# Hand-operated suction blast cabinet with built-in dust extraction

**Who and why**
- Repair and machine shops that strip, clean, deburr and peen single parts. They need a closed cabinet that one person can run beside other work without dusting the room.

**Use**
- One standing operator, 1.6 to 1.9 m tall, with both hands on the work
- Parts up to 400 x 400 x 600 mm and 100 kg
- Corundum or glass bead, 0.2 mm and coarser, stays in circulation; at least 8 kg of charge
- Blast started and stopped without letting go of the work, with 100 N at most
- Filter cleaned without opening the machine

**Limits**
- Closed: 1600 wide, 1450 deep, 2100 mm high
- 300 kg at most without media; lifted by crane in one piece
- Stands free on a level floor, not bolted; a 500 N push at its top must not tip it
- Indoors, in gritty air

**Must fit**
- Plant air up to 8 bar through a 13 mm bore hose; no more than 70 m³/h of free air when blasting at 5.5 bar
- 230 V, 50 Hz, single phase, 10 A at most
- Trade gauntlets that stretch over a ring 220 mm outside, 25 mm proud
- ISO 228 pipe threads and an IEC motor frame, so that spares are easy to find

**Safety**
- The blast ends when the operator lets go of its control, the cabinet is opened, stop is pressed or the extraction stops
- Air and power can each be shut off and padlocked

**Volume and making**
- 150 a year
- We are a sheet-metal machine builder with cutting, punching, folding, rolling, welding, machining and powder coating. Suppliers cover castings, mouldings, forgings, plating, springs, rubber, pneumatics and switchgear.

# The design

# What the numbers ask

The hard cases are 100 kg set down anywhere on the floor, 500 N pushing at the top of a tall machine, and a fan that must take dust but leave 0.2 mm bead. The compressor allows 70 m³/h, which fixes the gun.

# Getting the work in

A front door would have to carry window and gauntlets. A lid would have to carry the lamps. A side door leaves both alone, so I hinge one at the rear of the left wall. The chamber is 1070 x 760 x 770 outside. The opening is 606 x 655, with its upper front corner cut off by the window slope. For long work the exhaust baffle limits the depth. A part 400 deep has 460 of height there, and one 400 high has 456 of depth.

The ports sit at 1165 high and 400 apart, near elbow height. Above them the wall slopes back at 47° to the floor and gives a view 770 x 264. Two lamps shine through a pane in the roof, so bulbs are changed outside the dust.

# Where the extractor goes

The fan, an 8 m² cartridge and a drawer need a housing 740 x 420 x 735. Beside the cabinet it would make the width 1414 + 420 = 1834, over the limit. On the roof, with its motor, it would pass 2.6 m. On the back wall with the motor upright, the whole machine is 1414 x 1287 x 1876.

This pulls the centre of mass back to about 586 behind the front. On the legs alone, 174 of lever is left: 2453 N x 174 / 1876 = 228 N tips it. A braced tube frame on the floor reaches back to 1080 and raises that to 646 N.

# Keeping good media, losing dust

A cyclone would sort more sharply, but the depth limit leaves only 163 mm for another vessel. I let the air rise slowly instead. Behind a deep baffle the mouth is 720 x 198, so an estimated 600 m³/h rises at 1.2 m/s. A 0.2 mm glass bead falls at about 1.4 m/s and drops back through the floor. A sliding damper over the fan outlet cuts the flow for finer media. An inner baffle hides the two exhaust ports from flying grit.

The impeller is 280 across, so at 2800 rpm its tips run at 41 m/s. It hangs directly on an IEC 80 B5 motor, with no belt and no bearings of its own. A 4 l tank at 8 bar sends 32 l of free air backwards through the cartridge when a button is pressed.

# Hopper and floor

The hopper falls 434 to a 70 square neck, at 52° front and rear and 41° at the sides. Side plates at 50° would fall 591 and leave the neck's mouth only about 200 off the ground, too low to put a bucket under. The price is valleys of 36°, where some media will cling. A sieve above the charge stops flakes before they reach the gun. Below it lie about 7 l, or 10 kg of bead.

The floor is six loose panels of 6 mm S235 on 25 x 25 x 2 tube. At 4 mm, 100 kg on a point of a side panel, carried by a strip 200 wide, would give about 330 MPa at the narrowest webs against 235; at 6 it gives 330 x 16 / 36 = 147. The middle hatches span 435 between bearers against 255, and their sheet alone would see 147 x 435 / 255 = 251. So each has a flange 30 deep at the middle joint and a rib 24 deep across its middle. With 1000 N on one flange alone: 1000 x 435 / 4 / 900 = 121 MPa; on one rib alone: 1000 x 435 / 4 / 576 = 189. Beside the rib the sheet spans 172: 1000 x 172 / 4 / 300 = 143. One bearer loaded at its middle sees 1000 x 706 / 4 / 1187 = 149 MPa.

The side panels end free at the middle joint, where half the strip is missing and 147 would become 294. On the left a cross tube between the bearers carries both edges. On the right the hoses rise through the joint, so a tube lies 80 before it and another 80 behind. The tongues beside the hoses' notch are left unpunched, and hold even without the bearer's help: 1000 x 67 / 420 = 160 MPa.

# The gun and its air

A 4 mm jet at 5.5 bar passes 12.6 mm² x 0.65 N/mm² x 0.00236 = 0.0193 kg/s, or 58 m³/h. A 5 mm jet would take 90. The nozzle bore is 8, twice the jet's, and the media passage up to the gun is 13. The body is milled 6061, the jet C45, and the nozzle a bought ceramic one.

# Making the blast stop

An electric door switch and relay would do, but one welded contact would leave the blast on. I put three valves in series in the pilot air instead: door, solenoid and pedal. Each vents the line when released, and the blast valve springs shut. The door valve vents after 1.25 mm of plunger travel and cuts its supply after 2.75. The sponge seal is squeezed by 3, so the pilot air is vented and cut before the seal lifts. The solenoid shares its feed with the fan's contactor coil.

The pedal needs about 77 N at mid-tread: two springs of 25 N at 135 from the hinge, 30 N of valve at 105, less the tread's own 22 N at 100.

# Sheet, tube and few tools

At 150 a year no pressing die pays. Stand, hopper, chamber and extractor are one welded unit of laser-cut, folded S235, mostly 2 mm, with sawn tube, powder coated whole. Each further millimetre on the chamber's 2.6 m² would add 20 kg. Flat blanks and plain bends suit this, with slots and tabs for fan blades, drawer runners and pipe stays. Doors, hood and drawer are DC01, 1.5 thick.

The floor's 1232 equal holes suit a turret punch. It is zinc plated and lies on bearers left bare, so the work is earthed. Hinge pins, pickup and impeller hub are turned. Two blocks under the roof are tapped M12 for eye bolts above the centre of mass.

Bought: motor, cartridge, lamps, glass, gauntlets, latches, valves, regulator, gauges, switchgear and fittings.

# Order of assembly

Weld stand and hopper, then chamber, then extractor; plug threads, mask seats, and coat. Fit drain, pickup, air controls and pedal. Fit floor, sieve, gun, glass, hood and gauntlets. Lower in the fan unit, then fit pulse tank, cartridge and drawer. Hang the doors, set the bolt that presses the door valve, and wire the box last.

# Check against the brief

- **Work 400 x 400 x 600:** met; 460 high at 400 deep.
- **100 kg:** met by calculation, even on a single point: 189 MPa at most, on a hatch's rib, against 235. The floor is still to be tested with 100 kg on a point.
- **Media 0.2 mm kept:** to be tested. Air turns in under the baffle's lip at about 3 m/s before it slows, and may not spread evenly.
- **Charge 8 kg:** met, about 10 kg.
- **Blast control 100 N:** met by calculation from mid-tread rearward, 77 N at most; nearer the hinge it takes more, and within 7700 / 100 = 77 of it the limit is missed. That strip of the tread must be covered by a fixed guard before release.
- **Size:** met, 1414 x 1287 x 1876 against 1600 x 1450 x 2100.
- **Mass 300 kg:** estimated at 250 kg, perhaps 280 with every fitting; to be weighed.
- **Crane lift:** met with two M12 eye bolts, screwed in for the lift; they carry 340 kg each when pulled straight and 240 at 45°, against 300 / 2 = 150.
- **Tipping at 500 N:** met, 646 N to the rear, and about 605 with the loading door open.
- **Air 70 m³/h:** met, 58; the inlet has a tail for the 13 mm hose; control valves, separator and tank are rated for 10 bar or more.
- **Power 10 A:** met when running, 4.9 + 1.3 = 6.2 A; the motor's starting surge is to be tested.
- **Gauntlets, threads, motor frame:** met; rings 220 outside and 25 proud, G1/8 to G1/2, IEC 80 B5.
- **Blast ends:** met for pedal, loading door, stop button, isolator, overload and main fuse. Missed for the filter door and the drain flap, which have no valve, and for a broken motor lead, which nothing senses. Before release, filter door and flap each need a plunger valve like the loading door's, in the same pilot line, and an air-flow switch at the fan must switch the solenoid's feed, its setting to be tested with the damper raised and, since blast air also leaves by the fan, with the motor disconnected. Still to be worked out are the switch's place and wiring, and the valves' seats, strikers and tubes: the seals of filter door and flap are squeezed by only 1.8 and 1.4, while the loading door's valve travels 2.75 to cut its supply.
- **Padlocks:** met, on the isolator and on a venting inlet valve.
- **Gritty air:** not yet shown. The starter box is an IP65 enclosure, the hinge knuckles are blind and the door valve has a wiper, but the pedal valve has none and needs one before release, and the motor's protection class must still be specified.
- **Operator height, dust in the room, filter cleaning in place:** to be tested.

The changes required before release are not yet in the model: it lacks the plunger valves on the filter door and drain flap, the air-flow switch, the guard over the tread and the pedal valve's wiper.

Trade-offs I accept: damping the fan for fine media about halves the extraction, the drawer must come out before the cartridge can, and the fan has no brake.

design.py (build123d, millimetres) builds the pieces and their assembly, and ends with product, the parts list, where each made piece names the folder of its shop programs. Its other words: bodies: what moves as one, the first standing still; joins: how the copies of a body hold; joints: a tree, each at 0 in the pose drawn; stops: copies that meet at the end of a range; followers: pushed along until they touch; springs: their two ends; cables: drawn only; order: each copy with the way it comes from, and how far; show: about six seconds of the product at work; pushed: stays until it is moved on; carries: the load of its use; yearly: how many are made in a year; spec: the ratings, loads, sizes and flows of such a product; drives: what moves each axis; tools: tool points with their payload; harnesses: wires and cables with their ends, holds and runs, cut to length. Part 1 of 6:

FILE: design.py
"""Manual injector blast cabinet with a side door, a pedal and a cartridge dust extractor."""
from math import atan2, cos, degrees, hypot, pi, radians, sin, sqrt, tan

from build123d import *


# Cabinet
W, D = 1070, 760
SIDE = W / 2
T, THIN, THICK, PLATE = 2, 1.5, 3, 6  # sheet gauges; a bend's inner radius is one thickness
BREAK = 0.5  # chamfer on turned edges
SEAM, KNEE, ROOF, BROW = 845, 1300, 1615, 295  # top of the stand, foot of the window wall, roof and its front edge
SLOPE = degrees(atan2(ROOF - KNEE, BROW))
WIDE_LEG, NARROW_LEG, RETURN = 220, 175, 25
KNEE_SPACE, KNEE_X = W - WIDE_LEG - NARROW_LEG, (NARROW_LEG - WIDE_LEG) / 2
RAIL, ANGLE_W, ANGLE_H = 25, 45, 30
SIDE_ANGLE, REAR_ANGLE = D - 4 * T, W - 2 * T
TAIL_W, TAIL_Y, TAIL, STRUT = W - 4 * T, 1080, 20, 315
STRUT_L = hypot(STRUT, STRUT)
PORT_X, PORT_Z, RING_D, RING_H = 200, 1165, 220, 25

# Hopper, drain and pickup
HOPPER_LIP, HOPPER_TOP, HOPPER_TIP = 858, 826, 392
NECK, NECK_Z = 70, 356
NECK_L = HOPPER_TIP + 1 - NECK_Z
FLAP_W, FLAP_L, FLAP_PAD, FLAP_SQUEEZE, FLAP_SWING = 114, 110, 6, 1.4, 90
FLAP_Z = NECK_Z + FLAP_SQUEEZE - FLAP_PAD - THICK
FLAP_PIN_Y, FLAP_KNUCKLE_D, FLAP_KNUCKLE_L, FLAP_BORE = 50, 16, 40, 6.2
FLAP_PIN_Z = FLAP_Z + THICK + FLAP_KNUCKLE_D / 2
TOGGLE_Y, TOGGLE_Z, TOGGLE_OFF, TOGGLE_SWING = 296, 392, 10, 140
LOOP_PIN, LOOP_BAR, LOOP_WIRE = (1, 20), (0.5, FLAP_Z - 2.04 - TOGGLE_Z), 4
SAFETY_PIN, SAFETY_W, SAFETY_SWING = (5.5, 37), 6, 12
PICKUP_Z, SOCKET_D, SOCKET_X, SOCKET_L, SLEEVE_D, SLEEVE_BORE = 440, 36, 66, 58, 24, 20
COLLAR_D, COLLAR_L, SLEEVE_SEAT, SLEEVE_PLAY = 29, 10, 12, 0.1
HEAD_CHAMFER, HEAD_ROOM, HEAD_FLAT, TUBE_SEAT = 1.5, 28, 32, 16.1
HEAD_X, HEAD_D, HEAD_L, BLEED_X, BLEED_SEAT, BLEED_BALL, PICKUP_SCREW_X = 160, 36, 56, 180, 16, 10, 112
MEDIA_BORE, MEDIA_TUBE, MEDIA_TUBE_L = 13, 16, 203
HOSE_D, AIR_BORE, GROMMET_HOLE, HOSE_END_L = 20, 9.5, 30, 40
HOSE_WAYS = [(380, 700), (430, 740)]  # y and z where the media and air hoses pass the hopper
TUBE_D, TUBE_HOLE, TUBE_WAY = 6, 12, (335, 750)  # the blow gun's tube likewise

# Chamber fittings
FLOOR_Z, FLOOR_W, FLOOR_L, FLOOR_T, FLOOR_R = HOPPER_LIP + RAIL, 300, D / 2 - 2 * T, 6, 5
FLOOR_X, FLOOR_HOLE, FLOOR_PITCH, FLOOR_ROWS, ROW_PITCH = SIDE - 2 * T - FLOOR_W / 2, 18, 24, 17, 21
NOTCH_W, NOTCH_L, NOTCH_R, HOSE_NOTCH_R, TRIM_BEAD, TRIM_LAP, TRIM_RISE = 160, 55, 10, 25, 6, 8, 1
HATCH_W, HATCH_FLANGE, HATCH_NOTCH, HAND_SLOT, HAND_SLOT_Y = W - 6 * T - 2 * FLOOR_W, 30, (14, 20), (88, 25), 52
LEDGE_L, BEARER_XS, BEARER_L = W - 6 * T, [-510, -230, 230, 510], D - 2 * T - 2 * RAIL
CROSS_L, CROSS_SPOTS = BEARER_XS[1] - BEARER_XS[0] - RAIL, [(-370, D / 2), (370, D / 2 - 80), (370, D / 2 + 80)]  # the right ones clear the hoses
SIEVE_Z, SIEVE_W, SIEVE_L, SIEVE_SLOT, SIEVE_PITCH, SIEVE_GRID = 537, 400, 296, (80, 2.5), (94, 7), (4, 38)
SIEVE_RIM, SIEVE_FLARES = 16, (45, 55)
SIEVE_GRIP_W, SIEVE_GRIP_H, SIEVE_GRIP_R, SIEVE_ROD, SIEVE_LEDGE_W, SIEVE_LEDGE_L = 120, 280, 16, 8, 15, 280
LIFT_Y, LIFT_BLOCK, LIFT_BLOCK_H, LIFT_THREAD, LIFT_DRILLED = 586, 25, 35, 20, 26  # over the centre of mass
LIFT_POINTS, LIFT_ENDS = [(side * (SIDE - T - LIFT_BLOCK / 2), LIFT_Y) for side in (1, -1)], (-75, D - T - LIFT_Y)
INLET_BAFFLE, INLET_BAFFLE_AT, BAFFLE_DRAIN = (280, 300, 60), (-355, 1135), 8  # width, height and depth; x and z
INLET_SLOT, INLET_SLOTS, INLET_PITCH, INLET_DROP = (260, 8), 9, 14, 60
EXHAUST_W, EXHAUST_D, EXHAUST_H, EXHAUST_Z, EXHAUST_SLOPE = 720, 200, 195, 950, 35
INNER_BAFFLE_W, INNER_BAFFLE_SLOPE = 60, 45
EXHAUST_PORT, EXHAUST_PORT_X, EXHAUST_PORT_Z, PORT_GUARD, PORT_GUARD_X = (150, 100), 270, 1210, 160, 180
HOOK_Y, HOOK_Z, HOOK_ROD, HOOK_FOOT, HOOK_L, HOOK_TIP, HOOK_R = 250, 1220, 8, 50, 42, 24, 12
BLOW_GUN_OUT, BLOW_GUN_EYE, BLOW_GUN_POISE, BLOW_GUN_PORT, TRIGGER_PIN, TRIGGER_SWING = 20, 16, 4, (-5, -145), (29.5, -46), 14

# Window and lamps
WINDOW_UP, PANEL_W, PANEL_H, PANEL_D = 223, 900, 380, 10.5
WINDOW = (802, 300, 36)  # the panel's cut-out: width, height, corner radius
SIGHT = (770, 264, 22)
WINDOW_STUDS = [(x, y) for x in (-427, 427) for y in (-161, 161)]
GLASS, GLAZING_LAP, GLAZING_WEB = 4, 6, 4
WINDOW_SEAL, SHIELD, SPACER_D, SPACER_WALL, SPACER_L = 12, 0.5, 12, 1.5, PANEL_D - T
WINDOW_BAR_W, WINDOW_BAR_T, WINDOW_BAR_L = 16, 8, PANEL_W - 20
HOOD_W, HOOD_L, HOOD_H, HOOD_Y, HOOD_BROW = 620, 325, 180, 330, 168
HOOD_GLAND = (270, 31)
HOOD_FOOT, HOOD_EARTH, HOOD_SWING, BUFFER_D, BUFFER_H = 28, (-270, 90), 82, 25, 30
BUFFER_XS = (20, -150)  # beside the motor plate, under the top fold of the open hood
CATCH_OUT, CATCH_Y, CATCH_W, CATCH_L = 38, 160, 18, 28
LAMP_Y, LAMP_XS, LAMP_Z, LAMP_SCREW_X, LAMP_SCREW_Z = 545, (115, -115), 20, 70, 60
LAMP_ENTRY_X, LAMP_ENTRY_Z = 30, 110
BULB_D, BULB_L, BULB_Z, REFLECTOR = 9, 114, 50, (164, 116)  # R7s 118
LAMP_GLASS_Z, LAMP_LAP, LAMP_BED, LAMP_GASKET = 6, 5, 1.5, 1.8
SKYLIGHT = (480, 150, 36)

# Doors
DOOR_Y, DOOR_Z, DOOR_W, DOOR_H, DOOR_LAP = 54, 865, 676, 725, 35
STILE_W, STILE_H, DOOR_STILE_L, PLUG_WELD, PLUG_WELD_IN = 50, 25, 680, 8, 40
JAMB_L, LATCH_BAR_W, LATCH_BAR_L = ROOF - T - LIFT_BLOCK_H - FLOOR_Z, 60, 420
DOOR_GAP, DOOR_SEAL, DOOR_SEAL_IN, DOOR_SEAL_W, DOOR_SWING = 7, 10, 12, 12, 100
FILTER_GAP, FILTER_SEAL, DOOR_T = 4.2, 6, STILE_H + 2 * THIN
DOOR_OUT, FILTER_OUT = DOOR_GAP + DOOR_T, FILTER_GAP + DOOR_T
HINGE_OUT, KNUCKLE_D, KNUCKLE_L, KNUCKLE_BORE, KNUCKLE_DEPTH, KNUCKLE_CHAMFER, HINGE_WASHER = 20, 20, 45, 10, 37, 2, 2
PIN_D, PIN_L, PIN_COLLAR_D, PIN_COLLAR, PIN_SPIGOT = KNUCKLE_BORE - 0.2, 36, 16, 4, 8
DOOR_HINGE_ZS, FILTER_HINGE_ZS = (980, 1430), (960, 1300)
LUG_T, LUG_HOLE, HORN_L, HORN_BACK, HORN_TIP, HORN_RELIEF = 10, PIN_SPIGOT + 0.2, 60, 40, 12, 3
KNUCKLE_Z = LUG_T + PIN_COLLAR + HINGE_WASHER
LATCH_Z, LATCH_PIVOT, LATCH_ROLLER, LATCH_SWING = 1200, (-84, 40), (-53, 40), 28
NOSE_RAMP, NOSE_T, NOSE_TIP, NOSE_HEEL = 2, 13, 32, 46
KEEPER_Y, KEEPER_T, LATCH_T = 30, 5, 3
KEEPER_SCREWS = [(KEEPER_Y, z) for z in (-27, 27)]
LATCH_SCREW_YS = (72, 102)
LATCH_SCREWS = [(y, z) for y in LATCH_SCREW_YS for z in (-24, 24)]
TROUGH_W, TROUGH_H, TROUGH_Y, TROUGH_L, TROUGH_Z, TROUGH_TOE = 105, 42, 41, 696, 732, 60
INTERLOCK_Y, INTERLOCK_Z, INTERLOCK_PORTS, INTERLOCK_SCREWS = 25, 758, (-9, 9), [(-40, -2), (-78, 6)]
INTERLOCK_W, INTERLOCK_H, INTERLOCK_FACE, INTERLOCK_END = 2 * (TROUGH_Y - THICK - INTERLOCK_Y), 38, 3, -132
PLUNGER_X, PLUNGER_Z, PLUNGER_TIP, PLUNGER_STROKE = -10, 34, 14, 4
GUIDE_D, GUIDE_ENDS, WIPER_D, WIPER_T = 20, (-20, 10), 14, 3
STRIKER_Z, STRIKER_H, STRIKER_W, STRIKER_ARM, STRIKER_SCREWS = INTERLOCK_Z + PLUNGER_Z, 105, 62, 20, [(y, 880) for y in LATCH_SCREW_YS]
INTERLOCK_LEVELS, INTERLOCK_FLOOR = (-PLUNGER_STROKE, 0, PLUNGER_STROKE), -17  # supply, outlet and exhaust at the spool

# Extractor
EXT_W, EXT_D, EXT_Z = 740, 420, 880
FAN_X, FAN_Y = SIDE - EXT_W / 2, D + EXT_D / 2
FILTER_PLATE_Z, DECK_Z, BLOW_Z = 1417, 1523, 1490
FILTER_DOOR_Z, FILTER_DOOR_W, FILTER_DOOR_H, FILTER_SWING, LOCK_IN = 882, 640, 548, 90, 78
LOCK_L, LOCK_LEVER, LOCK_HOLE, LOCK_SLEEVE_D, CAM_T, CAM_TOP = 36, 90, 23, 28, 4, 40.1
FILTER_DOOR_X, FILTER_STILE_L = FAN_X - FILTER_DOOR_W / 2, FILTER_PLATE_Z - EXT_Z - T
LOCK_JAMB_W, LOCK_JAMB_T, LOCK_JAMB_IN = 30, 5, 28
CARTRIDGE_D, CARTRIDGE_L, CARTRIDGE_BORE, CARTRIDGE_CAP, TIE_ROD_D, TIE_ROD, TIE_ROD_TOP = 325, 400, 214, 12, 8, 430, 4
GASKET_D, GASKET_T, GASKET_GAP, ROD_SEAL_T, ROD_SEAL_GAP = 250, 8.5, 6, 3, 2.4
FILTER_OPENING, CENTRING_R, CENTRING_LAND, CENTRING_L, CENTRING_TAPER = 200, CARTRIDGE_BORE / 2 - 1, 14, 54, 20
FUNNEL_D, FUNNEL_MOUTH, FUNNEL_L, SPIDER_DROP, SPIDER_ARM = 36, 32, 20, 70, 12
CONE_D, CONE_TIP, CONE_SEAT, CONE_RIM, CONE_THREAD, CONE_DRILLED, CONE_ARM = 44, 2, 12, 2, 20, 26, 28
CONE_TOP, FUNNEL_THROAT = CONE_SEAT + CONE_RIM + (CONE_D - CONE_TIP) / 2, (FUNNEL_MOUTH - TIE_ROD_D) / 2 - FUNNEL_L  # both cones are of 90 degrees
DRAWER_W, DRAWER_L, DRAWER_H, DRAWER_GRIP, DRAWER_Z, DRAWER_PLAY = 550, 410, 50, 40, 922, 3
RUNNER_W, RUNNER_LIP, RUNNER_FLARE, RUNNER_TAB, RUNNER_TAB_YS = 25, 20, (6, 30), 20, (-150, 150)
CHUTE_W, CHUTE_Z, CHUTE_SLOPE, CHUTE_CORNER = 160, 1100, 50, 40
IMPELLER_D, IMPELLER_EYE, DISC_DROP = 280, 150, 29
BLADES, BLADE_H, BLADE_L, BLADE_LEAN, BLADE_TAB, TAB_PLAY = 8, 50, 76, 50, 20, 0.2
HUB_D, HUB_L, HUB_PLAY, HUB_FLANGE_D, HUB_FLANGE_T, KEYWAY = 40, 41, 0.2, 48, 5, 2.8
FAN_INLET_D, FAN_INLET_H, GUARD_SLOT, OUTLET_H, OUTLET_PITCH, OUTLET_SLOTS = 142, 19, 8, 74, 12, 32
DAMPER_Z, DAMPER_W, DAMPER_ENDS, DAMPER_LIP, DAMPER_TRAVEL, DAMPER_STUDS = 1510, 392, (-80, 20), 14, 65, [(x, 0) for x in (-140, 140)]
SCROLL_H, CUT_OFF, TONGUE_L, TONGUE_ANGLE = ROOF - DECK_Z - 2 * T, (-110, -106), 120, 160
SCROLL = [CUT_OFF, (-158, -58, 148), (-158, 172, 162), (186, 172, 176), (186, -200, 190), (T - EXT_W / 2, -200)]  # corners and radii
MOTOR_PLATE_D, MOTOR_STUD_CIRCLE = 350, 324
MOTOR_H, COWL_D = 255, 160
MOTOR_BOX_Z, MOTOR_GLAND = 102, (0, 116, 84)
FLANGE_D, FLANGE_T, SPIGOT_D, FLANGE_CIRCLE, SHAFT_D, SHAFT_L, KEY = 200, 10, 130, 165, 19, 40, 6  # IEC 80 B5
STAY_X, STAY_W, STAY_H, STAY_TAB = 140, 45, BLOW_Z - FILTER_PLATE_Z - THICK, 15
BLOW_PIPE, BLOW_OUT, BLOW_IN = 25, 42, EXT_W / 2 + STAY_X + 15
PULSE_NOZZLE_D, PULSE_NOZZLE_L, PULSE_NOZZLE_DROP = 18, 20, 28
PULSE_HOSE_D, PULSE_HOSE_L, PULSE_HOSE_ON, CLIP_W = 35, 75, 30, 9
TANK_X, TANK_D, TANK_TOP, TANK_FOOT, TANK_WALL = -110, 140, -50, -350, 3.5
TANK_STUDS = [(y, z) for y in (-88, 88) for z in (-100, -300)]
DIAPHRAGM_X, DIAPHRAGM_D, DIAPHRAGM_ROOM, DIAPHRAGM_T = TANK_X - 21, 68, 60, 2
TANK_FEED, TANK_PILOT = (TANK_X, -TANK_D / 2 - 14, -290), (DIAPHRAGM_X - 9, -50, 0)

# Air controls
CONTROL_X, CONTROL_Z, BEZEL_W, BEZEL_H = SIDE - WIDE_LEG / 2, 610, 146, 350
RECESS_W, RECESS_H, RECESS_D = 108, 310, 62
BEZEL_STUDS = [(x, z) for x in (-65, 65) for z in (-140, 140)]
GAUGE_IN, REGULATOR_IN = 26, 29  # depth of each one's middle on its slope
DIAL_D, DIAL_Z, GAUGE_GLASS_Z, GAUGE_SWEEP, GAUGE_BAR = 57, 16, 21, 270, 10
GAUGE_STEM, GAUGE_NUT, GAUGE_RING, GAUGE_FITTING_Z, GAUGE_FITTING_L = 13, 3, 1.5, -6, 26
GAUGE_SOCKET = GAUGE_STEM + GAUGE_RING + GAUGE_FITTING_Z
REGULATOR_W, REGULATOR_H, REGULATOR_PORT_Z, REGULATOR_NECK = 54, 50, -30, 11
PULSE_PORT, BUTTON_STROKE = (-11, 0, -50), 4
INLET_Y, INLET_Z, INLET_BALL, MAIN_IN, ELBOW_L = 125, 316, 24, 30, 28
BULKHEAD_FLATS, BULKHEAD_HEAD, BULKHEAD_NOSE, BULKHEAD_NUT, INLET_THREAD = 30, 14, 8, 5, 11
INLET_SHOULDER, ELBOW_SHOULDER = BULKHEAD_NOSE + 1, BULKHEAD_HEAD + 1  # both stay clear of the bulkhead union, so that they can be set to any angle
INLET_VENT, PADLOCK_HOLE, PADLOCK_DROP = 2.5, 6.5, 20
SEPARATOR_Y, SEPARATOR_HALF, SEPARATOR_HEAD, BOWL_D, BOWL_WALL, BOWL_THREAD, BOWL_FOOT = 228, 26, 22, 48, 3, 8, -125
MAIN_X, NIPPLE, NIPPLE_THREAD, MAIN_BORE = SIDE - T - MAIN_IN, 8, 10, 11
LONG_NIPPLE = SEPARATOR_Y - SEPARATOR_HALF - INLET_Y - ELBOW_L
SEPARATOR_BOLTS = [(y, -51) for y in (-64, 64)]
MANIFOLD_Y, MANIFOLD_L, MANIFOLD_W, MANIFOLD_TAPS = SEPARATOR_Y + SEPARATOR_HALF + NIPPLE, 92, 30, (24, 46, 68)
BLAST_VALVE_Y, BLAST_VALVE_Z, BLAST_VALVE_BOLTS = 463, 226, [(38, -19), (-38, 19)]
VALVE_L, VALVE_W, VALVE_T, VALVE_CAP, VALVE_PORT_Z = 100, 60, 40, 68, 22
POPPET_D, POPPET_T, POPPET_SEAT, POPPET_PAD, POPPET_LIFT, STEM_D, STEM_RING = 16, 4, 15, 2, 4, 5, 31
PISTON_D, PISTON_Z, PISTON_T, CYLINDER_FLOOR = 36, 49.5, 6, 34
SPOOL_D, SPOOL_PLAY, SPOOL_WAIST, SPOOL_LAND, SPOOL_POCKET, PILOT_BORE = 8, 0.04, 4, 3.5, 6, 2.5
SOLENOID_X, SOLENOID_Z, SOLENOID_L, SOLENOID_W, SOLENOID_TOP, SOLENOID_PLUG = -420, 650, 44, 30, 68, (34, -29, 46)
SOLENOID_PORT_Z, SOLENOID_SCREWS, SOLENOID_THREAD = 11, [(x, 22) for x in (-14, 14)], 8
ARMATURE_D, ARMATURE_L, ARMATURE_SEAT, ARMATURE_COLLAR, ARMATURE_ROOM, ARMATURE_LIFT = 10, 25, 18, 1.5, 28, 2
P_CLIP = (197, 525)
PEDAL_W, PEDAL_L, PEDAL_RAKE, PEDAL_TRAVEL, PEDAL_PIN = 340, 200, 20, 8, (24, 28)
TREAD_TOP, PIANO_R, PIANO_HOLES = THICK - THIN, 3, 12
HINGE_SCREWS = [(x, PEDAL_PIN[0] - PIANO_HOLES) for x in (-135, -45, 45, 135)]
RIVET_NUT_D, RIVET_NUT_HEAD, RIVET_NUT_L = 6, 8, 11
PEDAL_BASE_W, PEDAL_DECK, PEDAL_VALVE_Y, PEDAL_POST_Y, PEDAL_STOP_Z = 220, 55, 105, 185, -36
SPRING_D, SPRING_WIRE, SPRING_COILS, SPRING_FREE, SPRING_L = 16, 1.2, 10, 74, PEDAL_DECK - THIN
PEDAL_SPRINGS, PEDAL_VALVE_SCREWS = [(x, 135) for x in (-60, 60)], [(x, 0) for x in (-18, 18)]
PEDAL_VALVE_H, PEDAL_VALVE_SEAT, PEDAL_VALVE_STROKE, PEDAL_VALVE_FLOOR = 35, 30, 8, 2
PEDAL_LEVELS = (15, 22, 29)  # supply, outlet and exhaust at the spool
PEDAL_FEED, PEDAL_OUTLET = ((31, y, PEDAL_LEVELS[0]) for y in (-8, 8))

# Gun
GUN_HOOK_Y, GUN_HOOK_Z, GUN_HOOK_L, GUN_HOOK_RISE = 430, 1240, 110, 8
GUN_OUT, GUN_POISE, GUN_REACH, GUN_SWING = 56, 18.5, 650, 100  # it hangs with its centre of mass under the eye; swung, it aims at the floor before the baffle
GUN_T, GUN_H, GUN_BACK, GUN_FRONT, GUN_ROUND, GUN_THROAT, GRIP_L, GRIP_RAKE = 32, 36, -40, 30, 6, 7, 95, 15
GUN_EYE, EYE_D, EYE_HOLE = 38, 28, 13
JET_SEAT, JET_LEAD_IN, JET_PLAY, JET_FLATS, JET_END, JET_TIP, JET_SCREW = 16, 1.5, 0.06, 24, -62, 8, -26
JET_BORE, JET_PASSAGE, JET_THROAT, JET_ROOT, JET_RING = 4, 6, -8, 0.8, -35
JET_NOSE = [(3, JET_TIP), (4.5, 2), (4.5, -11), ((JET_SEAT - JET_PLAY) / 2, -14)]  # radius, place
JET_GROOVES = [(JET_RING, 2.8, 12.8), (JET_SCREW, 6.4, 14)]  # place, width, root
NOZZLE_BORE, NOZZLE_D, NOZZLE_L, NOZZLE_FLANGE, NOZZLE_FLANGE_T, NOZZLE_SEAT = 8, 15, 55, 20, 7, 12
HOLDER_D, HOLDER_L, HOLDER_NOSE, HOLDER_GRIP, HOLDER_RELIEF, HOLDER_THREAD = 30, 45, 21, (13, 25), 21.6, 10
MUZZLE_THREAD, MUZZLE_DEPTH = 12, 15

# Starter box
BOX, BOX_Y, BOX_Z, BOX_SPLIT, BOX_TOP, BOX_WALL = 190, 400, 1495, 73, 167, 3
BOX_FACE, LID_RIM = BOX_TOP + THICK, 20
LID_GROOVE, LID_GASKET, OPERATOR_L, OPERATOR_HOLE = 1.5, 2.1, 16, 22.5
BOX_STUDS = [(x, y) for x in (-66, 66) for y in (-66, 66)]
LID_SCREWS = [(x, y) for x in (-84, 84) for y in (-84, 84)]
ISOLATOR, LAMP_SWITCH, STOP, START = OPERATORS = (0, 30), (-52, -35), (0, -35), (52, -35)
DIN_Y, DIN_Z, DIN_H, DIN_SCREWS = 15, 14, 7.5, (-76, 76)
EARTH_STUD, TOOTHED, WASHER_T, SEAL_WASHER, RING_TERMINAL, RAIL_THREAD = (362, 1384), 0.8, 1.6, 1, 1, 9.8
SWITCH_PLATE, SWITCH_PLATE_UP = (144, 126), 6
LID_DRAFT, MOUNT_W, MOUNT_H, MOUNT_EYE = 2, 19, 5, 2.6

# Pipe threads to ISO 228: major diameter and pitch
G18, G14, G38, G12 = (9.73, 0.907), (13.16, 1.337), (16.66, 1.337), (20.96, 1.814)
PORT_DEPTH = {G18: 8.5, G14: 13.5, G38: 12.5}
G12_CORE, G12_THREAD, G12_DEPTH = 19.2, 15, 19
G38_CORE, G38_THREAD, G38_DEPTH = 15.25, 13, 17
M4, M5, M6, M8, M12, M22, M24, M42 = (4, 0.7), (5, 0.8), (6, 1), (8, 1.25), (12, 1.75), (22, 1.5), (24, 1.5), (42, 1.5)

RIGHT, LEFT, BACK, FRONT, UP, DOWN = (1, 0, 0), (-1, 0, 0), (0, 1, 0), (0, -1, 0), (0, 0, 1), (0, 0, -1)
CUT = Mode.SUBTRACT


# Sketches and features

def at(origin, z=UP, x=None):
    return Plane(origin, x_dir=x, z_dir=z).location


def polar(d, count, start=0):
    return [(d / 2 * cos(a), d / 2 * sin(a)) for a in (radians(start + 360 * k / count) for k in range(count))]


def outline(corners):
    """A face through corners (u, v), or (u, v, radius) where one is rounded."""
    if sum(a[0] * b[1] - b[0] * a[1] for a, b in zip(corners, corners[1:] + corners[:1])) < 0:
        corners = corners[::-1]
    points, turns, edges = [Vector(c[:2]) for c in corners], [], []
    for k, (p, corner) in enumerate(zip(points, corners)):
        a, b = ((q - p).normalized() for q in (points[k - 1], points[(k + 1) % len(points)]))
        r, half = corner[2] if len(corner) > 2 else 0, radians(a.get_angle(b)) / 2
        turns.append([p + a * (r / tan(half)), p + (a + b).normalized() * (r / sin(half) - r), p + b * (r / tan(half))] if r else [p])
    for turn, following in zip(turns, turns[1:] + turns[:1]):
        if len(turn) == 3:
            edges.append(Edge.make_three_point_arc(*turn))
        if (following[0] - turn[-1]).length > 1e-6:
            edges.append(Edge.make_line(turn[-1], following[0]))
    return Face(Wire(edges))


def beside(before, p, after, gap):
    """The corner of a parallel path, gap to the left."""
    a, b = ((Vector(v[:2]) - Vector(u[:2])).normalized() for u, v in ((before, p), (p, after)))
    mitre = Vector(UP).cross(a + b) * (gap / (1 + a.dot(b)))
    return p[0] + mitre.X, p[1] + mitre.Y


def inset(corners, gap, r=0):
    return [(*beside(corners[k - 1], p, corners[(k + 1) % len(corners)], gap), r) for k, p in enumerate(corners)]


def folded(path, t=T):
    """The section of a bent sheet, whose metal lies left of the path; a third number is a rolled inner radius."""
    ends = [tuple(2 * u - v for u, v in zip(p[:2], q[:2])) for p, q in ((path[0], path[1]), (path[-1], path[-2]))]
    near, far = [], []
    for a, p, b in zip([ends[0], *path], path, [*path[1:], ends[1]]):
        turn = round((p[0] - a[0]) * (b[1] - p[1]) - (p[1] - a[1]) * (b[0] - p[0]), 3)
        r = p[2] if len(p) > 2 else t
        near.append((*p[:2], r + t * (turn > 0) if turn else 0))
        far.append((*beside(a, p, b, t), r + t * (turn < 0) if turn else 0))
    return outline(near + far[::-1])


def span(u0, v0, u1, v1, r=0):
    return [(u0, v0, r), (u1, v0, r), (u1, v1, r), (u0, v1, r)]


def oblong(w, h, r=0, grow=0):
    return outline(span(-w / 2 - grow, -h / 2 - grow, w / 2 + grow, h / 2 + grow, r + grow if r else 0))


def disc(d):
    return Face(Wire.make_circle(d / 2))


def hexagon(flats):
    return outline(polar(flats / cos(pi / 6), 6))


def pad(face, height, plane=Plane.XY, spots=((0, 0),), mode=Mode.ADD, both=False):
    """Extrudes a sketch from a plane, once at each spot."""
    extrude([face.moved(plane.location * Pos(*spot)) for spot in spots], amount=height, both=both, mode=mode)


def pierce(face, plane=Plane.XY, spots=((0, 0),), reach=8):
    """Cuts a sketch through the sheet that lies at a plane."""
    pad(face, 2 * reach, plane.offset(-reach), spots, CUT)


def block(x0, y0, z0, x1, y1, z1, r=0, mode=Mode.ADD):
    pad(outline(span(x0, y0, x1, y1, r)), z1 - z0, Plane.XY.offset(z0), mode=mode)


def boss(start, way, d, length, mode=Mode.ADD):
    pad(disc(d), length, Plane(start, z_dir=way), mode=mode)


def bore(start, way, d, depth):
    boss(start, way, d, depth, CUT)


def tapped_hole(start, way, thread, length, drilled, core=None):
    """A blind thread, and the core hole that goes on beyond it."""
    bore(start, way, core or round(thread[0] - thread[1], 1), drilled)
    bore(start, way, thread[0], length)


def port_hole(place, thread):
    """A pipe port of a bought unit; z of its place points out."""
    bore(place.position, -Plane(place).z_dir, thread[0], PORT_DEPTH[thread])


def drillings(d, *corners):
    """Bores that lead from corner to corner, each running a little past the next."""
    for a, b in zip(corners, corners[1:]):
        way = Vector(b) - Vector(a)
        bore(a, way, d, way.length + 0.6 * d)


def turned(profile, mode=Mode.ADD):
    """Revolves corners (radius, z) about z."""
    revolve(Plane.XZ * outline(profile), Axis.Z, mode=mode)


def pan(corners, depths, t=T, relief=0):
    """A sheet on z = 0 with a flange folded up along each edge that has a depth; the corners stay open for the weld."""
    flat = inset(corners, 2 * t)
    pad(outline(flat), t)
    for a, b, depth in zip(flat, flat[1:] + flat[:1], depths):
        edge = Vector(b[:2]) - Vector(a[:2])
        across = Plane(a[:2], x_dir=Vector(UP).cross(edge), z_dir=edge).offset(relief)
        pad(folded([(-2 * t, depth), (-2 * t, 0), (t, 0)], t) if depth else outline(span(-2 * t, 0, t, t)), edge.length - 2 * relief, across)


def box_section(w, h=None, wall=T):
    return oblong(w, h or w, 2 * wall) - oblong(w, h or w, 2 * wall, -wall)


def hopper_face(run):
    """The outer face of a hopper plate, about the middle of its lip's foot: y runs up the slope, z points out."""
    rise = Vector(0, T - run, HOPPER_TOP - HOPPER_TIP)
    return Plane((0, T, 0), x_dir=RIGHT, z_dir=Vector(RIGHT).cross(rise)).offset(T)


def on_hopper(run, u, z):
    """The place on that face at u along it and z above the floor."""
    face = hopper_face(run)
    return face.location * Pos(u, (z - HOPPER_TOP - face.origin.Z) / face.y_dir.Z)


# Frames of the modules
LONG_RUN, SIDE_RUN = (D - NECK) / 2 - T, (W - NECK) / 2 - T
SIDE_FALL = (HOPPER_TOP - HOPPER_TIP) / (SIDE_RUN - T)
HOPPER_FRONT, HOPPER_REAR = Pos(0, T, HOPPER_TOP), Pos(0, D - T, HOPPER_TOP) * Rot(Z=180)
HOPPER_RIGHT, HOPPER_LEFT = Pos(SIDE - T, D / 2, HOPPER_TOP) * Rot(Z=90), Pos(T - SIDE, D / 2, HOPPER_TOP) * Rot(Z=-90)
WINDOW_AT = Pos(0, 0, KNEE) * Rot(X=SLOPE) * Pos(0, WINDOW_UP)
HOOD_AT = Pos(0, HOOD_Y, ROOF)
HOOD_HINGE_AT, CATCH_AT = HOOD_AT * Pos(0, HOOD_L + PIANO_R, PIANO_R), HOOD_AT * Pos(-HOOD_W / 2 - CATCH_OUT, CATCH_Y)
BUFFERS = [HOOD_HINGE_AT * Pos(x, (BUFFER_H - PIANO_R) * tan(radians(HOOD_SWING)) - PIANO_R / cos(radians(HOOD_SWING)) + BUFFER_D / 2, -PIANO_R) for x in BUFFER_XS]
DOOR_AT = at((-SIDE - DOOR_OUT, DOOR_Y, DOOR_Z), RIGHT, BACK)
FILTER_DOOR_AT = at((FILTER_DOOR_X, D + EXT_D + FILTER_OUT, FILTER_DOOR_Z), FRONT, RIGHT)
HINGES = [at((-SIDE - HINGE_OUT, DOOR_Y + DOOR_W + KNUCKLE_D / 2, z), UP, BACK) for z in DOOR_HINGE_ZS]
HINGES += [Pos(FILTER_DOOR_X + FILTER_DOOR_W + KNUCKLE_D / 2, D + EXT_D + HINGE_OUT, z) for z in FILTER_HINGE_ZS]
LOCK_AT = FILTER_DOOR_AT * Pos(LOCK_IN, FILTER_DOOR_H / 2)
LATCH_AT = Pos(-SIDE, 0, LATCH_Z)
INTERLOCK_AT = Pos(-SIDE, INTERLOCK_Y, INTERLOCK_Z)
PLUNGER = at((PLUNGER_X, 0, PLUNGER_Z), LEFT, BACK)
PLUNGER_AT = INTERLOCK_AT * PLUNGER
TOGGLE_AT = Pos(0, TOGGLE_Y, TOGGLE_Z)
FLAP_PIN_AT = at((0, D / 2 + FLAP_PIN_Y, FLAP_PIN_Z), RIGHT, BACK)
PICKUP_AT = at((0, D / 2, PICKUP_Z), RIGHT, BACK)
BLEED_AT = Pos(BLEED_X, D / 2, PICKUP_Z + BLEED_SEAT)
*GROMMETS, TUBE_GROMMET = (HOPPER_RIGHT * on_hopper(SIDE_RUN, y - D / 2, z) for y, z in [*HOSE_WAYS, TUBE_WAY])
HOOK_AT = Pos(SIDE - T, HOOK_Y, HOOK_Z) * Rot(Z=180)
BLOW_GUN_AT = at((SIDE - T - BLOW_GUN_OUT, HOOK_Y + BLOW_GUN_POISE, HOOK_Z - (BLOW_GUN_EYE - HOOK_ROD) / 2), LEFT, FRONT)
SIEVE_AT = Pos(0, D / 2, SIEVE_Z)
SIEVE_LEDGES = [SIEVE_AT * Rot(Z=a) * Pos(NECK / 2 + (SIEVE_Z - THICK - HOPPER_TIP) / SIDE_FALL, 0) for a in (0, 180)]
CHUTES = [Pos(FAN_X + side * (EXT_W / 2 - T - T * sin(radians(CHUTE_SLOPE))), D, CHUTE_Z) * Rot(Y=-side * CHUTE_SLOPE) for side in (1, -1)]
FAN_AT = Pos(FAN_X, FAN_Y, ROOF + PLATE)
BLADE_ROOTS = [Rot(Z=360 * k / BLADES) * Pos(IMPELLER_EYE / 2 + 2, 0) * Rot(Z=BLADE_LEAN) for k in range(BLADES)]
TANK_AT = Pos(SIDE - EXT_W, FAN_Y, BLOW_Z)
TANK_GAUGE, TANK_RELIEF, TANK_DRAIN = TANK_PORTS = at((TANK_X - TANK_D / 2 - 12, 0, -140), LEFT, FRONT), Pos(TANK_X, 36, TANK_TOP + 10), at((TANK_X, 0, TANK_FOOT - 12), DOWN, FRONT)
PULSE_HOSE_AT = TANK_AT * at((PULSE_HOSE_ON - BLOW_OUT, 0, 0), LEFT, DOWN)
COCK_AT = TANK_AT * TANK_DRAIN * Rot(Z=180)
DAMPER_AT = at((SIDE - EXT_W, FAN_Y, DAMPER_Z), LEFT, FRONT)
CONTROL_AT = at((CONTROL_X, 0, CONTROL_Z), FRONT, RIGHT)
GAUGE_AT = CONTROL_AT * Pos(0, RECESS_H / 2 - 2 * RECESS_D + GAUGE_IN, -GAUGE_IN) * Rot(X=-45)
GAUGES = [GAUGE_AT, TANK_AT * TANK_GAUGE]
REGULATOR_AT = CONTROL_AT * Pos(0, REGULATOR_IN - RECESS_H / 2, -REGULATOR_IN) * Rot(X=-45)
INLET_AT = at((SIDE, INLET_Y, INLET_Z), RIGHT, BACK)
SEPARATOR_AT, MANIFOLD_AT = Pos(MAIN_X, SEPARATOR_Y, INLET_Z), Pos(MAIN_X, MANIFOLD_Y, INLET_Z)
BLAST_VALVE_AT = at((SIDE - T, BLAST_VALVE_Y, BLAST_VALVE_Z), LEFT, FRONT)
SOLENOID_AT = Pos(SOLENOID_X, D - T - SOLENOID_W / 2, SOLENOID_Z)
PEDAL_HINGE_AT = Pos(KNEE_X, *PEDAL_PIN)
PEDAL_AT = PEDAL_HINGE_AT * Rot(X=PEDAL_RAKE)
BASE_DECK = Pos(-KNEE_X, 0) * PEDAL_AT * Pos(0, 0, -PEDAL_DECK)
PEDAL_VALVE_AT = PEDAL_AT * Pos(0, PEDAL_VALVE_Y, -PEDAL_DECK)
GUN_HOOK_AT = Pos(SIDE - T - HOOK_ROD / 2, GUN_HOOK_Y, GUN_HOOK_Z) * Rot(Z=180)
GUN_PEG = GUN_HOOK_AT * Rot(Y=-GUN_HOOK_RISE)
GUN_EYE_AT = GUN_PEG * Pos(GUN_OUT, 0, (HOOK_ROD - EYE_HOLE) / 2)
GUN = GUN_EYE_AT * Rot(Z=-90) * Rot(Y=-GUN_POISE) * Pos(0, 0, -GUN_EYE)
BARREL = GUN * Rot(Y=90)
GRIP_FOOT = Pos(-2, 0, 0) * Rot(Y=180 + GRIP_RAKE) * Pos(0, 0, GRIP_L)
BOX_AT = at((SIDE, BOX_Y, BOX_Z), RIGHT, BACK)
BOX_GLANDS = [*(at((x, BOX / 2, 38), BACK) for x in (-55, 35)), *(at((BOX / 2, y, 38), RIGHT) for y in (-40, 0))]
TIE_MOUNTS = [BOX_AT * at((BOX / 2 - BOX_WALL, 50, 60), LEFT, UP), BOX_AT * Pos(BOX / 2 - BOX_WALL, 50, BOX_SPLIT) * Rot(Y=-LID_DRAFT) * at((0, 0, 15), LEFT, UP),
              BOX_AT * at((-25, 72, BOX_TOP - BOX_WALL), DOWN, RIGHT)]
EARTH_GLAND = at((0, -BOX / 2, 50), FRONT)
HOOD_BACK = HOOD_AT * at((0, HOOD_L, 0), FRONT, RIGHT)
HOOD_GLAND_AT = HOOD_AT * at((HOOD_W / 2, *HOOD_GLAND), RIGHT, BACK)
LAMPS = [Pos(x, LAMP_Y, ROOF + LAMP_Z) for x in LAMP_XS]
CONTROL_FUSE_AT, STARTER_AT, FUSE_AT, MAIN_FUSE_AT, NEUTRAL_AT, EARTH_AT = (BOX_AT * Pos(x, DIN_Y, DIN_Z + DIN_H) for x in (-66, -34, -2, 16, 32, 46))
ELBOW_PORT = at((ELBOW_L, 0, MAIN_IN), RIGHT)
SEPARATOR_PORTS = [at((0, side * SEPARATOR_HALF, 0), (0, side, 0)) for side in (-1, 1)]
REGULATOR_PORTS = [at((side * REGULATOR_W / 2, 0, REGULATOR_PORT_Z), (side, 0, 0), (0, 1, -1)) for side in (1, -1)]
GAUGE_TAP = at((0, REGULATOR_H / 2, REGULATOR_PORT_Z), BACK)
VALVE_IN, VALVE_OUT = at((VALVE_L / 2, 4, VALVE_PORT_Z), RIGHT), at((0, VALVE_W / 2, VALVE_PORT_Z), BACK)
VALVE_PILOT, BLOW_GUN_INLET = Pos(0, 0, VALVE_CAP), at((*BLOW_GUN_PORT, 0), FRONT)
INTERLOCK_OUT, INTERLOCK_IN = (at((INTERLOCK_FACE, 0, z), RIGHT, BACK) for z in INTERLOCK_PORTS)
SOLENOID_PORTS = [at((side * SOLENOID_L / 2, 0, SOLENOID_PORT_Z), (side, 0, 0), FRONT) for side in (-1, 1)]
MAIN_PORTS = [MANIFOLD_AT * at((0, MANIFOLD_L, 0), BACK), BLAST_VALVE_AT * VALVE_IN]
MAIN_ELBOWS = [REGULATOR_AT * place for place in REGULATOR_PORTS]
PILOT_PORTS = [*(MANIFOLD_AT * Pos(0, y, MANIFOLD_W / 2) for y in MANIFOLD_TAPS), REGULATOR_AT * GAUGE_TAP, BLOW_GUN_AT * BLOW_GUN_INLET]
PILOT_ELBOWS = [INTERLOCK_AT * INTERLOCK_OUT, INTERLOCK_AT * INTERLOCK_IN, BLAST_VALVE_AT * VALVE_PILOT, *(SOLENOID_AT * place for place in SOLENOID_PORTS)]
AIR_HOSE_ENDS = [BLAST_VALVE_AT * VALVE_OUT, BARREL * at((0, 0, JET_END), DOWN)]
MEDIA_HOSE_ENDS = [PICKUP_AT * Pos(0, 0, HEAD_X + HEAD_L), GUN * GRIP_FOOT]
TUBE_CLIPS = {
    "rail": Pos(262, 24, RAIL),
    "low": at((SIDE - T, 330, 110), LEFT, BACK),
    "riser": at((SIDE - T, 640, 400), LEFT, UP),
    "taps": at((SIDE - T, 440, 570), LEFT, BACK),
    "rear right": HOPPER_REAR * on_hopper(LONG_RUN, -250, 740),
    "rear left": HOPPER_REAR * on_hopper(LONG_RUN, 250, 740),
    "left rear": at((T - SIDE, 540, 740), RIGHT, BACK),
    "left front": at((T - SIDE, 160, INTERLOCK_Z), RIGHT, BACK),
    "pulse right": HOPPER_REAR * on_hopper(LONG_RUN, -230, 680),
    "pulse left": HOPPER_REAR * on_hopper(LONG_RUN, 60, 680),
    "back wall": at((-260, D, 930), BACK, UP),
    "pedal": at((62, 64, THICK), UP, (1, -1, 0)),
}
CABLE_CLIPS = {
    "roof": at((396, 515, ROOF), UP, (-0.4, 1, 0)),
    "extractor": at((385, 900, ROOF), UP, BACK),
    "motor": at((290, 1148, ROOF), UP, LEFT),
    "cord": at((SIDE, 700, BOX_Z - 35), RIGHT, BACK),
    "cord end": at((SIDE, 1140, BOX_Z - 35), RIGHT, BACK),
    "roof edge": at((462, 440, ROOF), UP, (-1, 0.5, 0)),
    "back right": at((400, D + EXT_D, 1495), BACK, LEFT),
    "back left": at((-70, D + EXT_D, 1495), BACK, LEFT),
    "side high": at((SIDE - EXT_W, 1130, 1300), LEFT, DOWN),
    "side low": at((SIDE - EXT_W, 880, 930), LEFT, (0, -1, -1)),
}
FLIP = Rot(X=180)


# Stand

def leg(path):
    """A folded channel whose returns are notched for the hopper and the rear floor angle."""
    pad(folded(path), SEAM)
    notch = [(-1, SEAM), (-1, HOPPER_TOP - 6), (2 * T, HOPPER_TOP - 6), (RETURN, HOPPER_TOP - 33), (RETURN, SEAM)]
    for x, y in (path[0], path[-1]):
        edge, rear = Plane.YZ.offset(x), y > D / 2
        pierce(outline([(D - u if rear else u, z) for u, z in notch]), edge, reach=2 * T)
        if rear:
            pierce(outline(span(D - RETURN, 0, D, ANGLE_H + 2)), edge, reach=2 * T)


def side_bolts():
    """y and z of the bolts of the separator and the blast valve in the right leg."""
    return [(SEPARATOR_Y + y, INLET_Z + z) for y, z in SEPARATOR_BOLTS] + [(BLAST_VALVE_Y - u, BLAST_VALVE_Z + v) for u, v in BLAST_VALVE_BOLTS]


def make_right_leg():
    with BuildPart() as p:
        leg([(-WIDE_LEG, RETURN), (-WIDE_LEG, 0), (0, 0), (0, D), (-NARROW_LEG, D), (-NARROW_LEG, D - RETURN)])
        controls = Plane(Pos(-SIDE, 0) * CONTROL_AT)
        pierce(oblong(RECESS_W + 8, RECESS_H + 16, 2), controls)
        pierce(disc(5.5), controls, BEZEL_STUDS)
        pierce(disc(M24[0] + 0.5), Plane.YZ, [(INLET_Y, INLET_Z)])
        pierce(disc(6.6), Plane.YZ, [*side_bolts(), P_CLIP])
    return p.part


def interlock_back(play=0):
    """The back of the door valve, with its ports, which passes through the left leg."""
    r = GUIDE_D / 2 + play
    return outline(span(-r, INTERLOCK_PORTS[0] - r, r, PLUNGER_Z + r, r))


def make_left_leg():
    with BuildPart() as p:
        leg([(WIDE_LEG, D - RETURN), (WIDE_LEG, D), (0, D), (0, 0), (NARROW_LEG, 0), (NARROW_LEG, RETURN)])
        pierce(interlock_back(0.5), Plane.YZ, [(INTERLOCK_Y, INTERLOCK_Z)])
        pierce(disc(4.5), Plane.XZ.offset(-D), [(SIDE + SOLENOID_X + x, SOLENOID_Z + z) for x, z in SOLENOID_SCREWS])
    return p.part


def make_front_rail():
    with BuildPart() as p:
        pad(box_section(RAIL), KNEE_SPACE / 2, Plane.YZ, [(RAIL / 2, RAIL / 2)], both=True)
        with Locations(Plane.XY.offset(RAIL)), Locations(*HINGE_SCREWS):  # for rivet nuts
            CounterSinkHole(RIVET_NUT_D / 2, RIVET_NUT_HEAD / 2, 2 * T, 90)
    return p.part


def floor_angle(length):
    """Mitred at both ends."""
    half = length / 2
    with BuildPart() as p:
        pad(outline([(0, 0), (ANGLE_W, 0), (ANGLE_W, THICK), (THICK, THICK), (THICK, ANGLE_H), (0, ANGLE_H)]), half, Plane.YZ, both=True)
        pad(outline([(-half, 0), (half, 0), (half - ANGLE_W, ANGLE_W), (ANGLE_W - half, ANGLE_W)]), ANGLE_H, mode=Mode.INTERSECT)
    return p.part


def make_side_angle():
    return floor_angle(SIDE_ANGLE)


def make_rear_angle():
    return floor_angle(REAR_ANGLE)


def mitred_tube(length, start, end):
    """Tail tube along x, longest on y = 0; start and end say which ends are cut at 45 degrees."""
    with BuildPart() as p:
        pad(box_section(TAIL), length, Plane.YZ, [(TAIL / 2, 0)])
        pad(outline([(0, 0), (length, 0), (length - TAIL * end, TAIL), (TAIL * start, TAIL)]), TAIL, both=True, mode=Mode.INTERSECT)
    return p.part


def make_tail_side():
    return mitred_tube(TAIL_Y - D, False, True)


def make_tail_rail():
    return mitred_tube(TAIL_W, True, True)


def make_tail_strut():
    return mitred_tube(STRUT_L, True, True)


def make_trough():
    with BuildPart() as p:
        pad(folded([(-TROUGH_W, TROUGH_H), (-TROUGH_W, 0), (0, 0)]), -TROUGH_L, Plane.XZ)
    return p.part


def make_trough_end():
    with BuildPart() as p:
        block(-TROUGH_W, 0, 0, 0, TROUGH_H, THICK)
    return p.part


def make_trough_front():  # carries the door valve; its toe spreads a knock over the leg
    with BuildPart() as p:
        pad(outline([(0, TROUGH_H), (-TROUGH_W, TROUGH_H), (-TROUGH_W, 0), (-22, 0, 4), (-8, -TROUGH_TOE, 3), (0, -TROUGH_TOE)]), THICK)
        pierce(disc(4.5), spots=[(x, INTERLOCK_Z - TROUGH_Z + z) for x, z in INTERLOCK_SCREWS])
    return p.part


# Hopper, drain and pickup

def hopper_plate(half, run, lip=HOPPER_LIP):
    """A trapezoid with an upright lip; neighbours meet at their inner edges."""
    pad(folded([(run, HOPPER_TIP - HOPPER_TOP), (T, 0), (T, lip - HOPPER_TOP)]), half - 1, Plane.YZ, both=True)
    slant = hypot(run - T, HOPPER_TOP - HOPPER_TIP)
    for side in (-1, 1):
        pierce(outline([(side * half, 0), (side * half, -slant), (side * NECK / 2, -slant)]), hopper_face(run), reach=2 * T)


def make_hopper_plate():
    with BuildPart() as p:
        hopper_plate(SIDE - 2 * T, LONG_RUN)
    return p.part


def make_hopper_left():
    with BuildPart() as p:
        hopper_plate(D / 2 - 2 * T, SIDE_RUN)
    return p.part


def make_hopper_right():
    slope = atan2(HOPPER_TOP - HOPPER_TIP, SIDE_RUN - T)
    lean = T / 2 / tan(slope)
    with BuildPart() as p:
        hopper_plate(D / 2 - 2 * T, SIDE_RUN, HOPPER_LIP + T)  # its lip ends beside the ledges, not under them
        with BuildSketch(Plane(on_hopper(SIDE_RUN, 0, PICKUP_Z) * Pos(0, -lean))):
            Ellipse(SOCKET_D / 2 + 0.3, SOCKET_D / 2 / sin(slope) + lean + 0.3)
        extrude(amount=-T, mode=CUT)
        for y, z in HOSE_WAYS:
            pierce(disc(GROMMET_HOLE), Plane(on_hopper(SIDE_RUN, y - D / 2, z)))
        pierce(disc(TUBE_HOLE), Plane(on_hopper(SIDE_RUN, TUBE_WAY[0] - D / 2, TUBE_WAY[1])))
    return p.part


def make_neck():
    with BuildPart() as p:
        pad(box_section(NECK), NECK_L)
    return p.part


def make_drain_flap():
    hook = TOGGLE_Y - 1 - D / 2
    with BuildPart() as p:
        pad(folded([(hook - 14, -6), (hook, 0), (FLAP_L / 2, 0)], THICK), 10, Plane.YZ, both=True)
        pad(oblong(FLAP_W, FLAP_L, 3), THICK)
        pad(outline([(-25, -FLAP_L / 2), (-10, hook + 10), (10, hook + 10), (25, -FLAP_L / 2)]), THICK)
    return p.part

def make_flap_pad():
    with BuildPart() as p:
        pad(oblong(NECK + 8, NECK + 8, 4), FLAP_PAD)
    return p.part


def make_flap_knuckle():
    with BuildPart() as p:
        pad(disc(FLAP_KNUCKLE_D), FLAP_KNUCKLE_L / 2, both=True)
        chamfer(p.edges().filter_by(GeomType.CIRCLE), BREAK)
        Hole(FLAP_BORE / 2)
    return p.part


def make_flap_lug():  # its overhang stops the open flap
    root, stop = NECK / 2 - FLAP_PIN_Y, FLAP_L / 2 - FLAP_PIN_Y
    with BuildPart() as p:
        pad(outline([(root, 0), (-7, 0), (-7, -7, 6), (7, -7, 7), (7, stop), (13, stop), (13, stop + 7), (root, 22)]), THICK)
        Hole(6.4 / 2)
    return p.part


def make_toggle_bracket():
    face = hopper_face(LONG_RUN)
    top = HOPPER_TOP + face.origin.Z + (TOGGLE_Y + TOGGLE_OFF - face.origin.Y) * face.y_dir.Z / face.y_dir.Y - TOGGLE_Z
    with BuildPart() as p:
        pad(folded([(TOGGLE_OFF, top), (TOGGLE_OFF, -16), ((D - NECK) / 2 - TOGGLE_Y, -16)]), 12.5, Plane.YZ, both=True)
    return p.part


def make_toggle_base():
    with BuildPart() as p:
        pad(outline([(TOGGLE_OFF, -8), (TOGGLE_OFF, 40), (8.5, 40), (8.5, 10), (-5, 6, 4), (-5, -6, 4)]), 10.5, Plane.YZ, both=True)
        block(-9, -6, -10, 9, 8.5, 41, mode=CUT)
        boss((-9, 0, 0), RIGHT, 4, 18)
        for side in (1, -1):  # ears of the safety catch
            pad(outline(span(3, 34, TOGGLE_OFF, 40)), side * THIN, Plane.YZ.offset(side * (SAFETY_W / 2 + 0.2)))
        pad(disc(2), SAFETY_W / 2 + THIN, Plane.YZ, [SAFETY_PIN], both=True)
    return p.part


def make_toggle_lever():
    with BuildPart() as p:
        pad(outline([(-5, -5, 4), (5, -5, 4), (8, 16), (8, 25), (-3, 40), (-7, 58), (-10, 57), (-5, 36)]), 8.7, Plane.YZ, both=True)
        pierce(disc(4.2), Plane.YZ, [(0, 0), LOOP_PIN], 10)
        pierce(oblong(SAFETY_W + 2, 10), Plane.XZ, [(0, 42)], 10)
    return p.part


def make_toggle_catch():  # sprung through the lever's window; the thumb presses it down before the lever can be lifted
    with BuildPart() as p:
        pad(outline([(8, 34.5, 2), (8, 40, 2), (-2, 46.8), (-7.8, 46.8), (-8.2, 48.5), (-11, 45.5), (-10, 43.5), (-3, 43.5), (3, 38), (3, 34.5, 2)]),
            SAFETY_W / 2, Plane.YZ, both=True)
        pierce(disc(2.1), Plane.YZ, [SAFETY_PIN])
    return p.part


def make_toggle_loop():
    pin, bar = Vector(0, *LOOP_PIN), Vector(0, *LOOP_BAR)
    way = Plane((pin + bar) / 2, x_dir=RIGHT, z_dir=Vector(RIGHT).cross(pin - bar)) * oblong(30, (pin - bar).length, 4).outer_wire()
    with BuildPart() as p:
        sweep(Plane(way @ 0, z_dir=way % 0) * disc(LOOP_WIRE), way)
    return p.part


def make_pickup_socket():
    with BuildPart() as p:
        pad(disc(SOCKET_D) - disc(SLEEVE_D), SOCKET_L)
        chamfer(p.edges().filter_by(GeomType.CIRCLE), BREAK)
        bore((0, 0, PICKUP_SCREW_X - SOCKET_X), FRONT, 6, SOCKET_D)  # M6
    return p.part


def make_pickup_sleeve():
    r, collar, end = (SLEEVE_D - SLEEVE_PLAY) / 2, SOCKET_X + SOCKET_L, HEAD_X + SLEEVE_SEAT
    with BuildPart() as p:
        turned([(SLEEVE_BORE / 2, 0), (r - 0.5, 0), (r, 2), (r, collar), (COLLAR_D / 2, collar), (COLLAR_D / 2, collar + COLLAR_L),
                (r, collar + COLLAR_L), (r, end - 2), (r - 0.5, end), (SLEEVE_BORE / 2, end)])
    return p.part


def make_pickup_head():
    with BuildPart() as p:
        pad(disc(HEAD_D), HEAD_L)
        chamfer(p.edges().filter_by(GeomType.CIRCLE), HEAD_CHAMFER)
        Hole(TUBE_SEAT / 2)
        bore((0, 0, 0), UP, SLEEVE_BORE, HEAD_ROOM)
        bore((0, 0, 0), UP, SLEEVE_D, SLEEVE_SEAT)
        bore((0, 0, HEAD_L), DOWN, G12_CORE, G12_DEPTH)
        bore((0, 0, HEAD_L), DOWN, G12[0], G12_THREAD)  # G1/2 port
        block(-HEAD_D, BLEED_SEAT, 0, HEAD_D, HEAD_D, HEAD_FLAT, mode=CUT)
        bore((0, 0, BLEED_X - HEAD_X), BACK, G14[0], HEAD_D)  # G1/4
    return p.part


def make_pickup_tube():  # bleed air runs down outside it and carries the media up inside
    with BuildPart() as p:
        pad(disc(MEDIA_TUBE) - disc(MEDIA_BORE), MEDIA_TUBE_L)
    return p.part


def make_bleed_valve():
    with BuildPart() as p:
        pad(hexagon(16), 20)
        boss((0, 0, -6), UP, G14[0], 42)
        Hole(4)
        bore((0, 0, BLEED_BALL), FRONT, 5.1, 8)
        with Locations((0, 0, BLEED_BALL)):
            Sphere(6.6, mode=CUT)
    return p.part


def make_bleed_lever():  # with its stem and ball
    with BuildPart() as p:
        with Locations((0, 0, BLEED_BALL)):
            Sphere(6.5)
        boss((0, 0, BLEED_BALL), FRONT, 5, 10)
        pad(oblong(24, 12, 5), 6, Plane.XZ.offset(9), [(6, BLEED_BALL)])
        bore((0, 0, 0), UP, 8, 20)
    return p.part


def grommet(hose, hole, lip):
    r = hole / 2
    with BuildPart() as p:
        turned([(hose / 2, -T - 3), (r + lip, -T - 3, 2), (r + lip, -T), (r, -T), (r, 0), (r + lip, 0), (r + lip, 3, 2), (hose / 2, 3)])
    return p.part


# Chamber

def door_outline():
    return [(0, 0), (DOOR_W, 0), (DOOR_W, DOOR_H), ((DOOR_Z + DOOR_H - KNEE) / tan(radians(SLOPE)), DOOR_H), (0, KNEE - DOOR_Z)]


SHELL = [(D, ROOF - SEAM), (BROW, ROOF - SEAM), (0, KNEE - SEAM), (0, 0)]
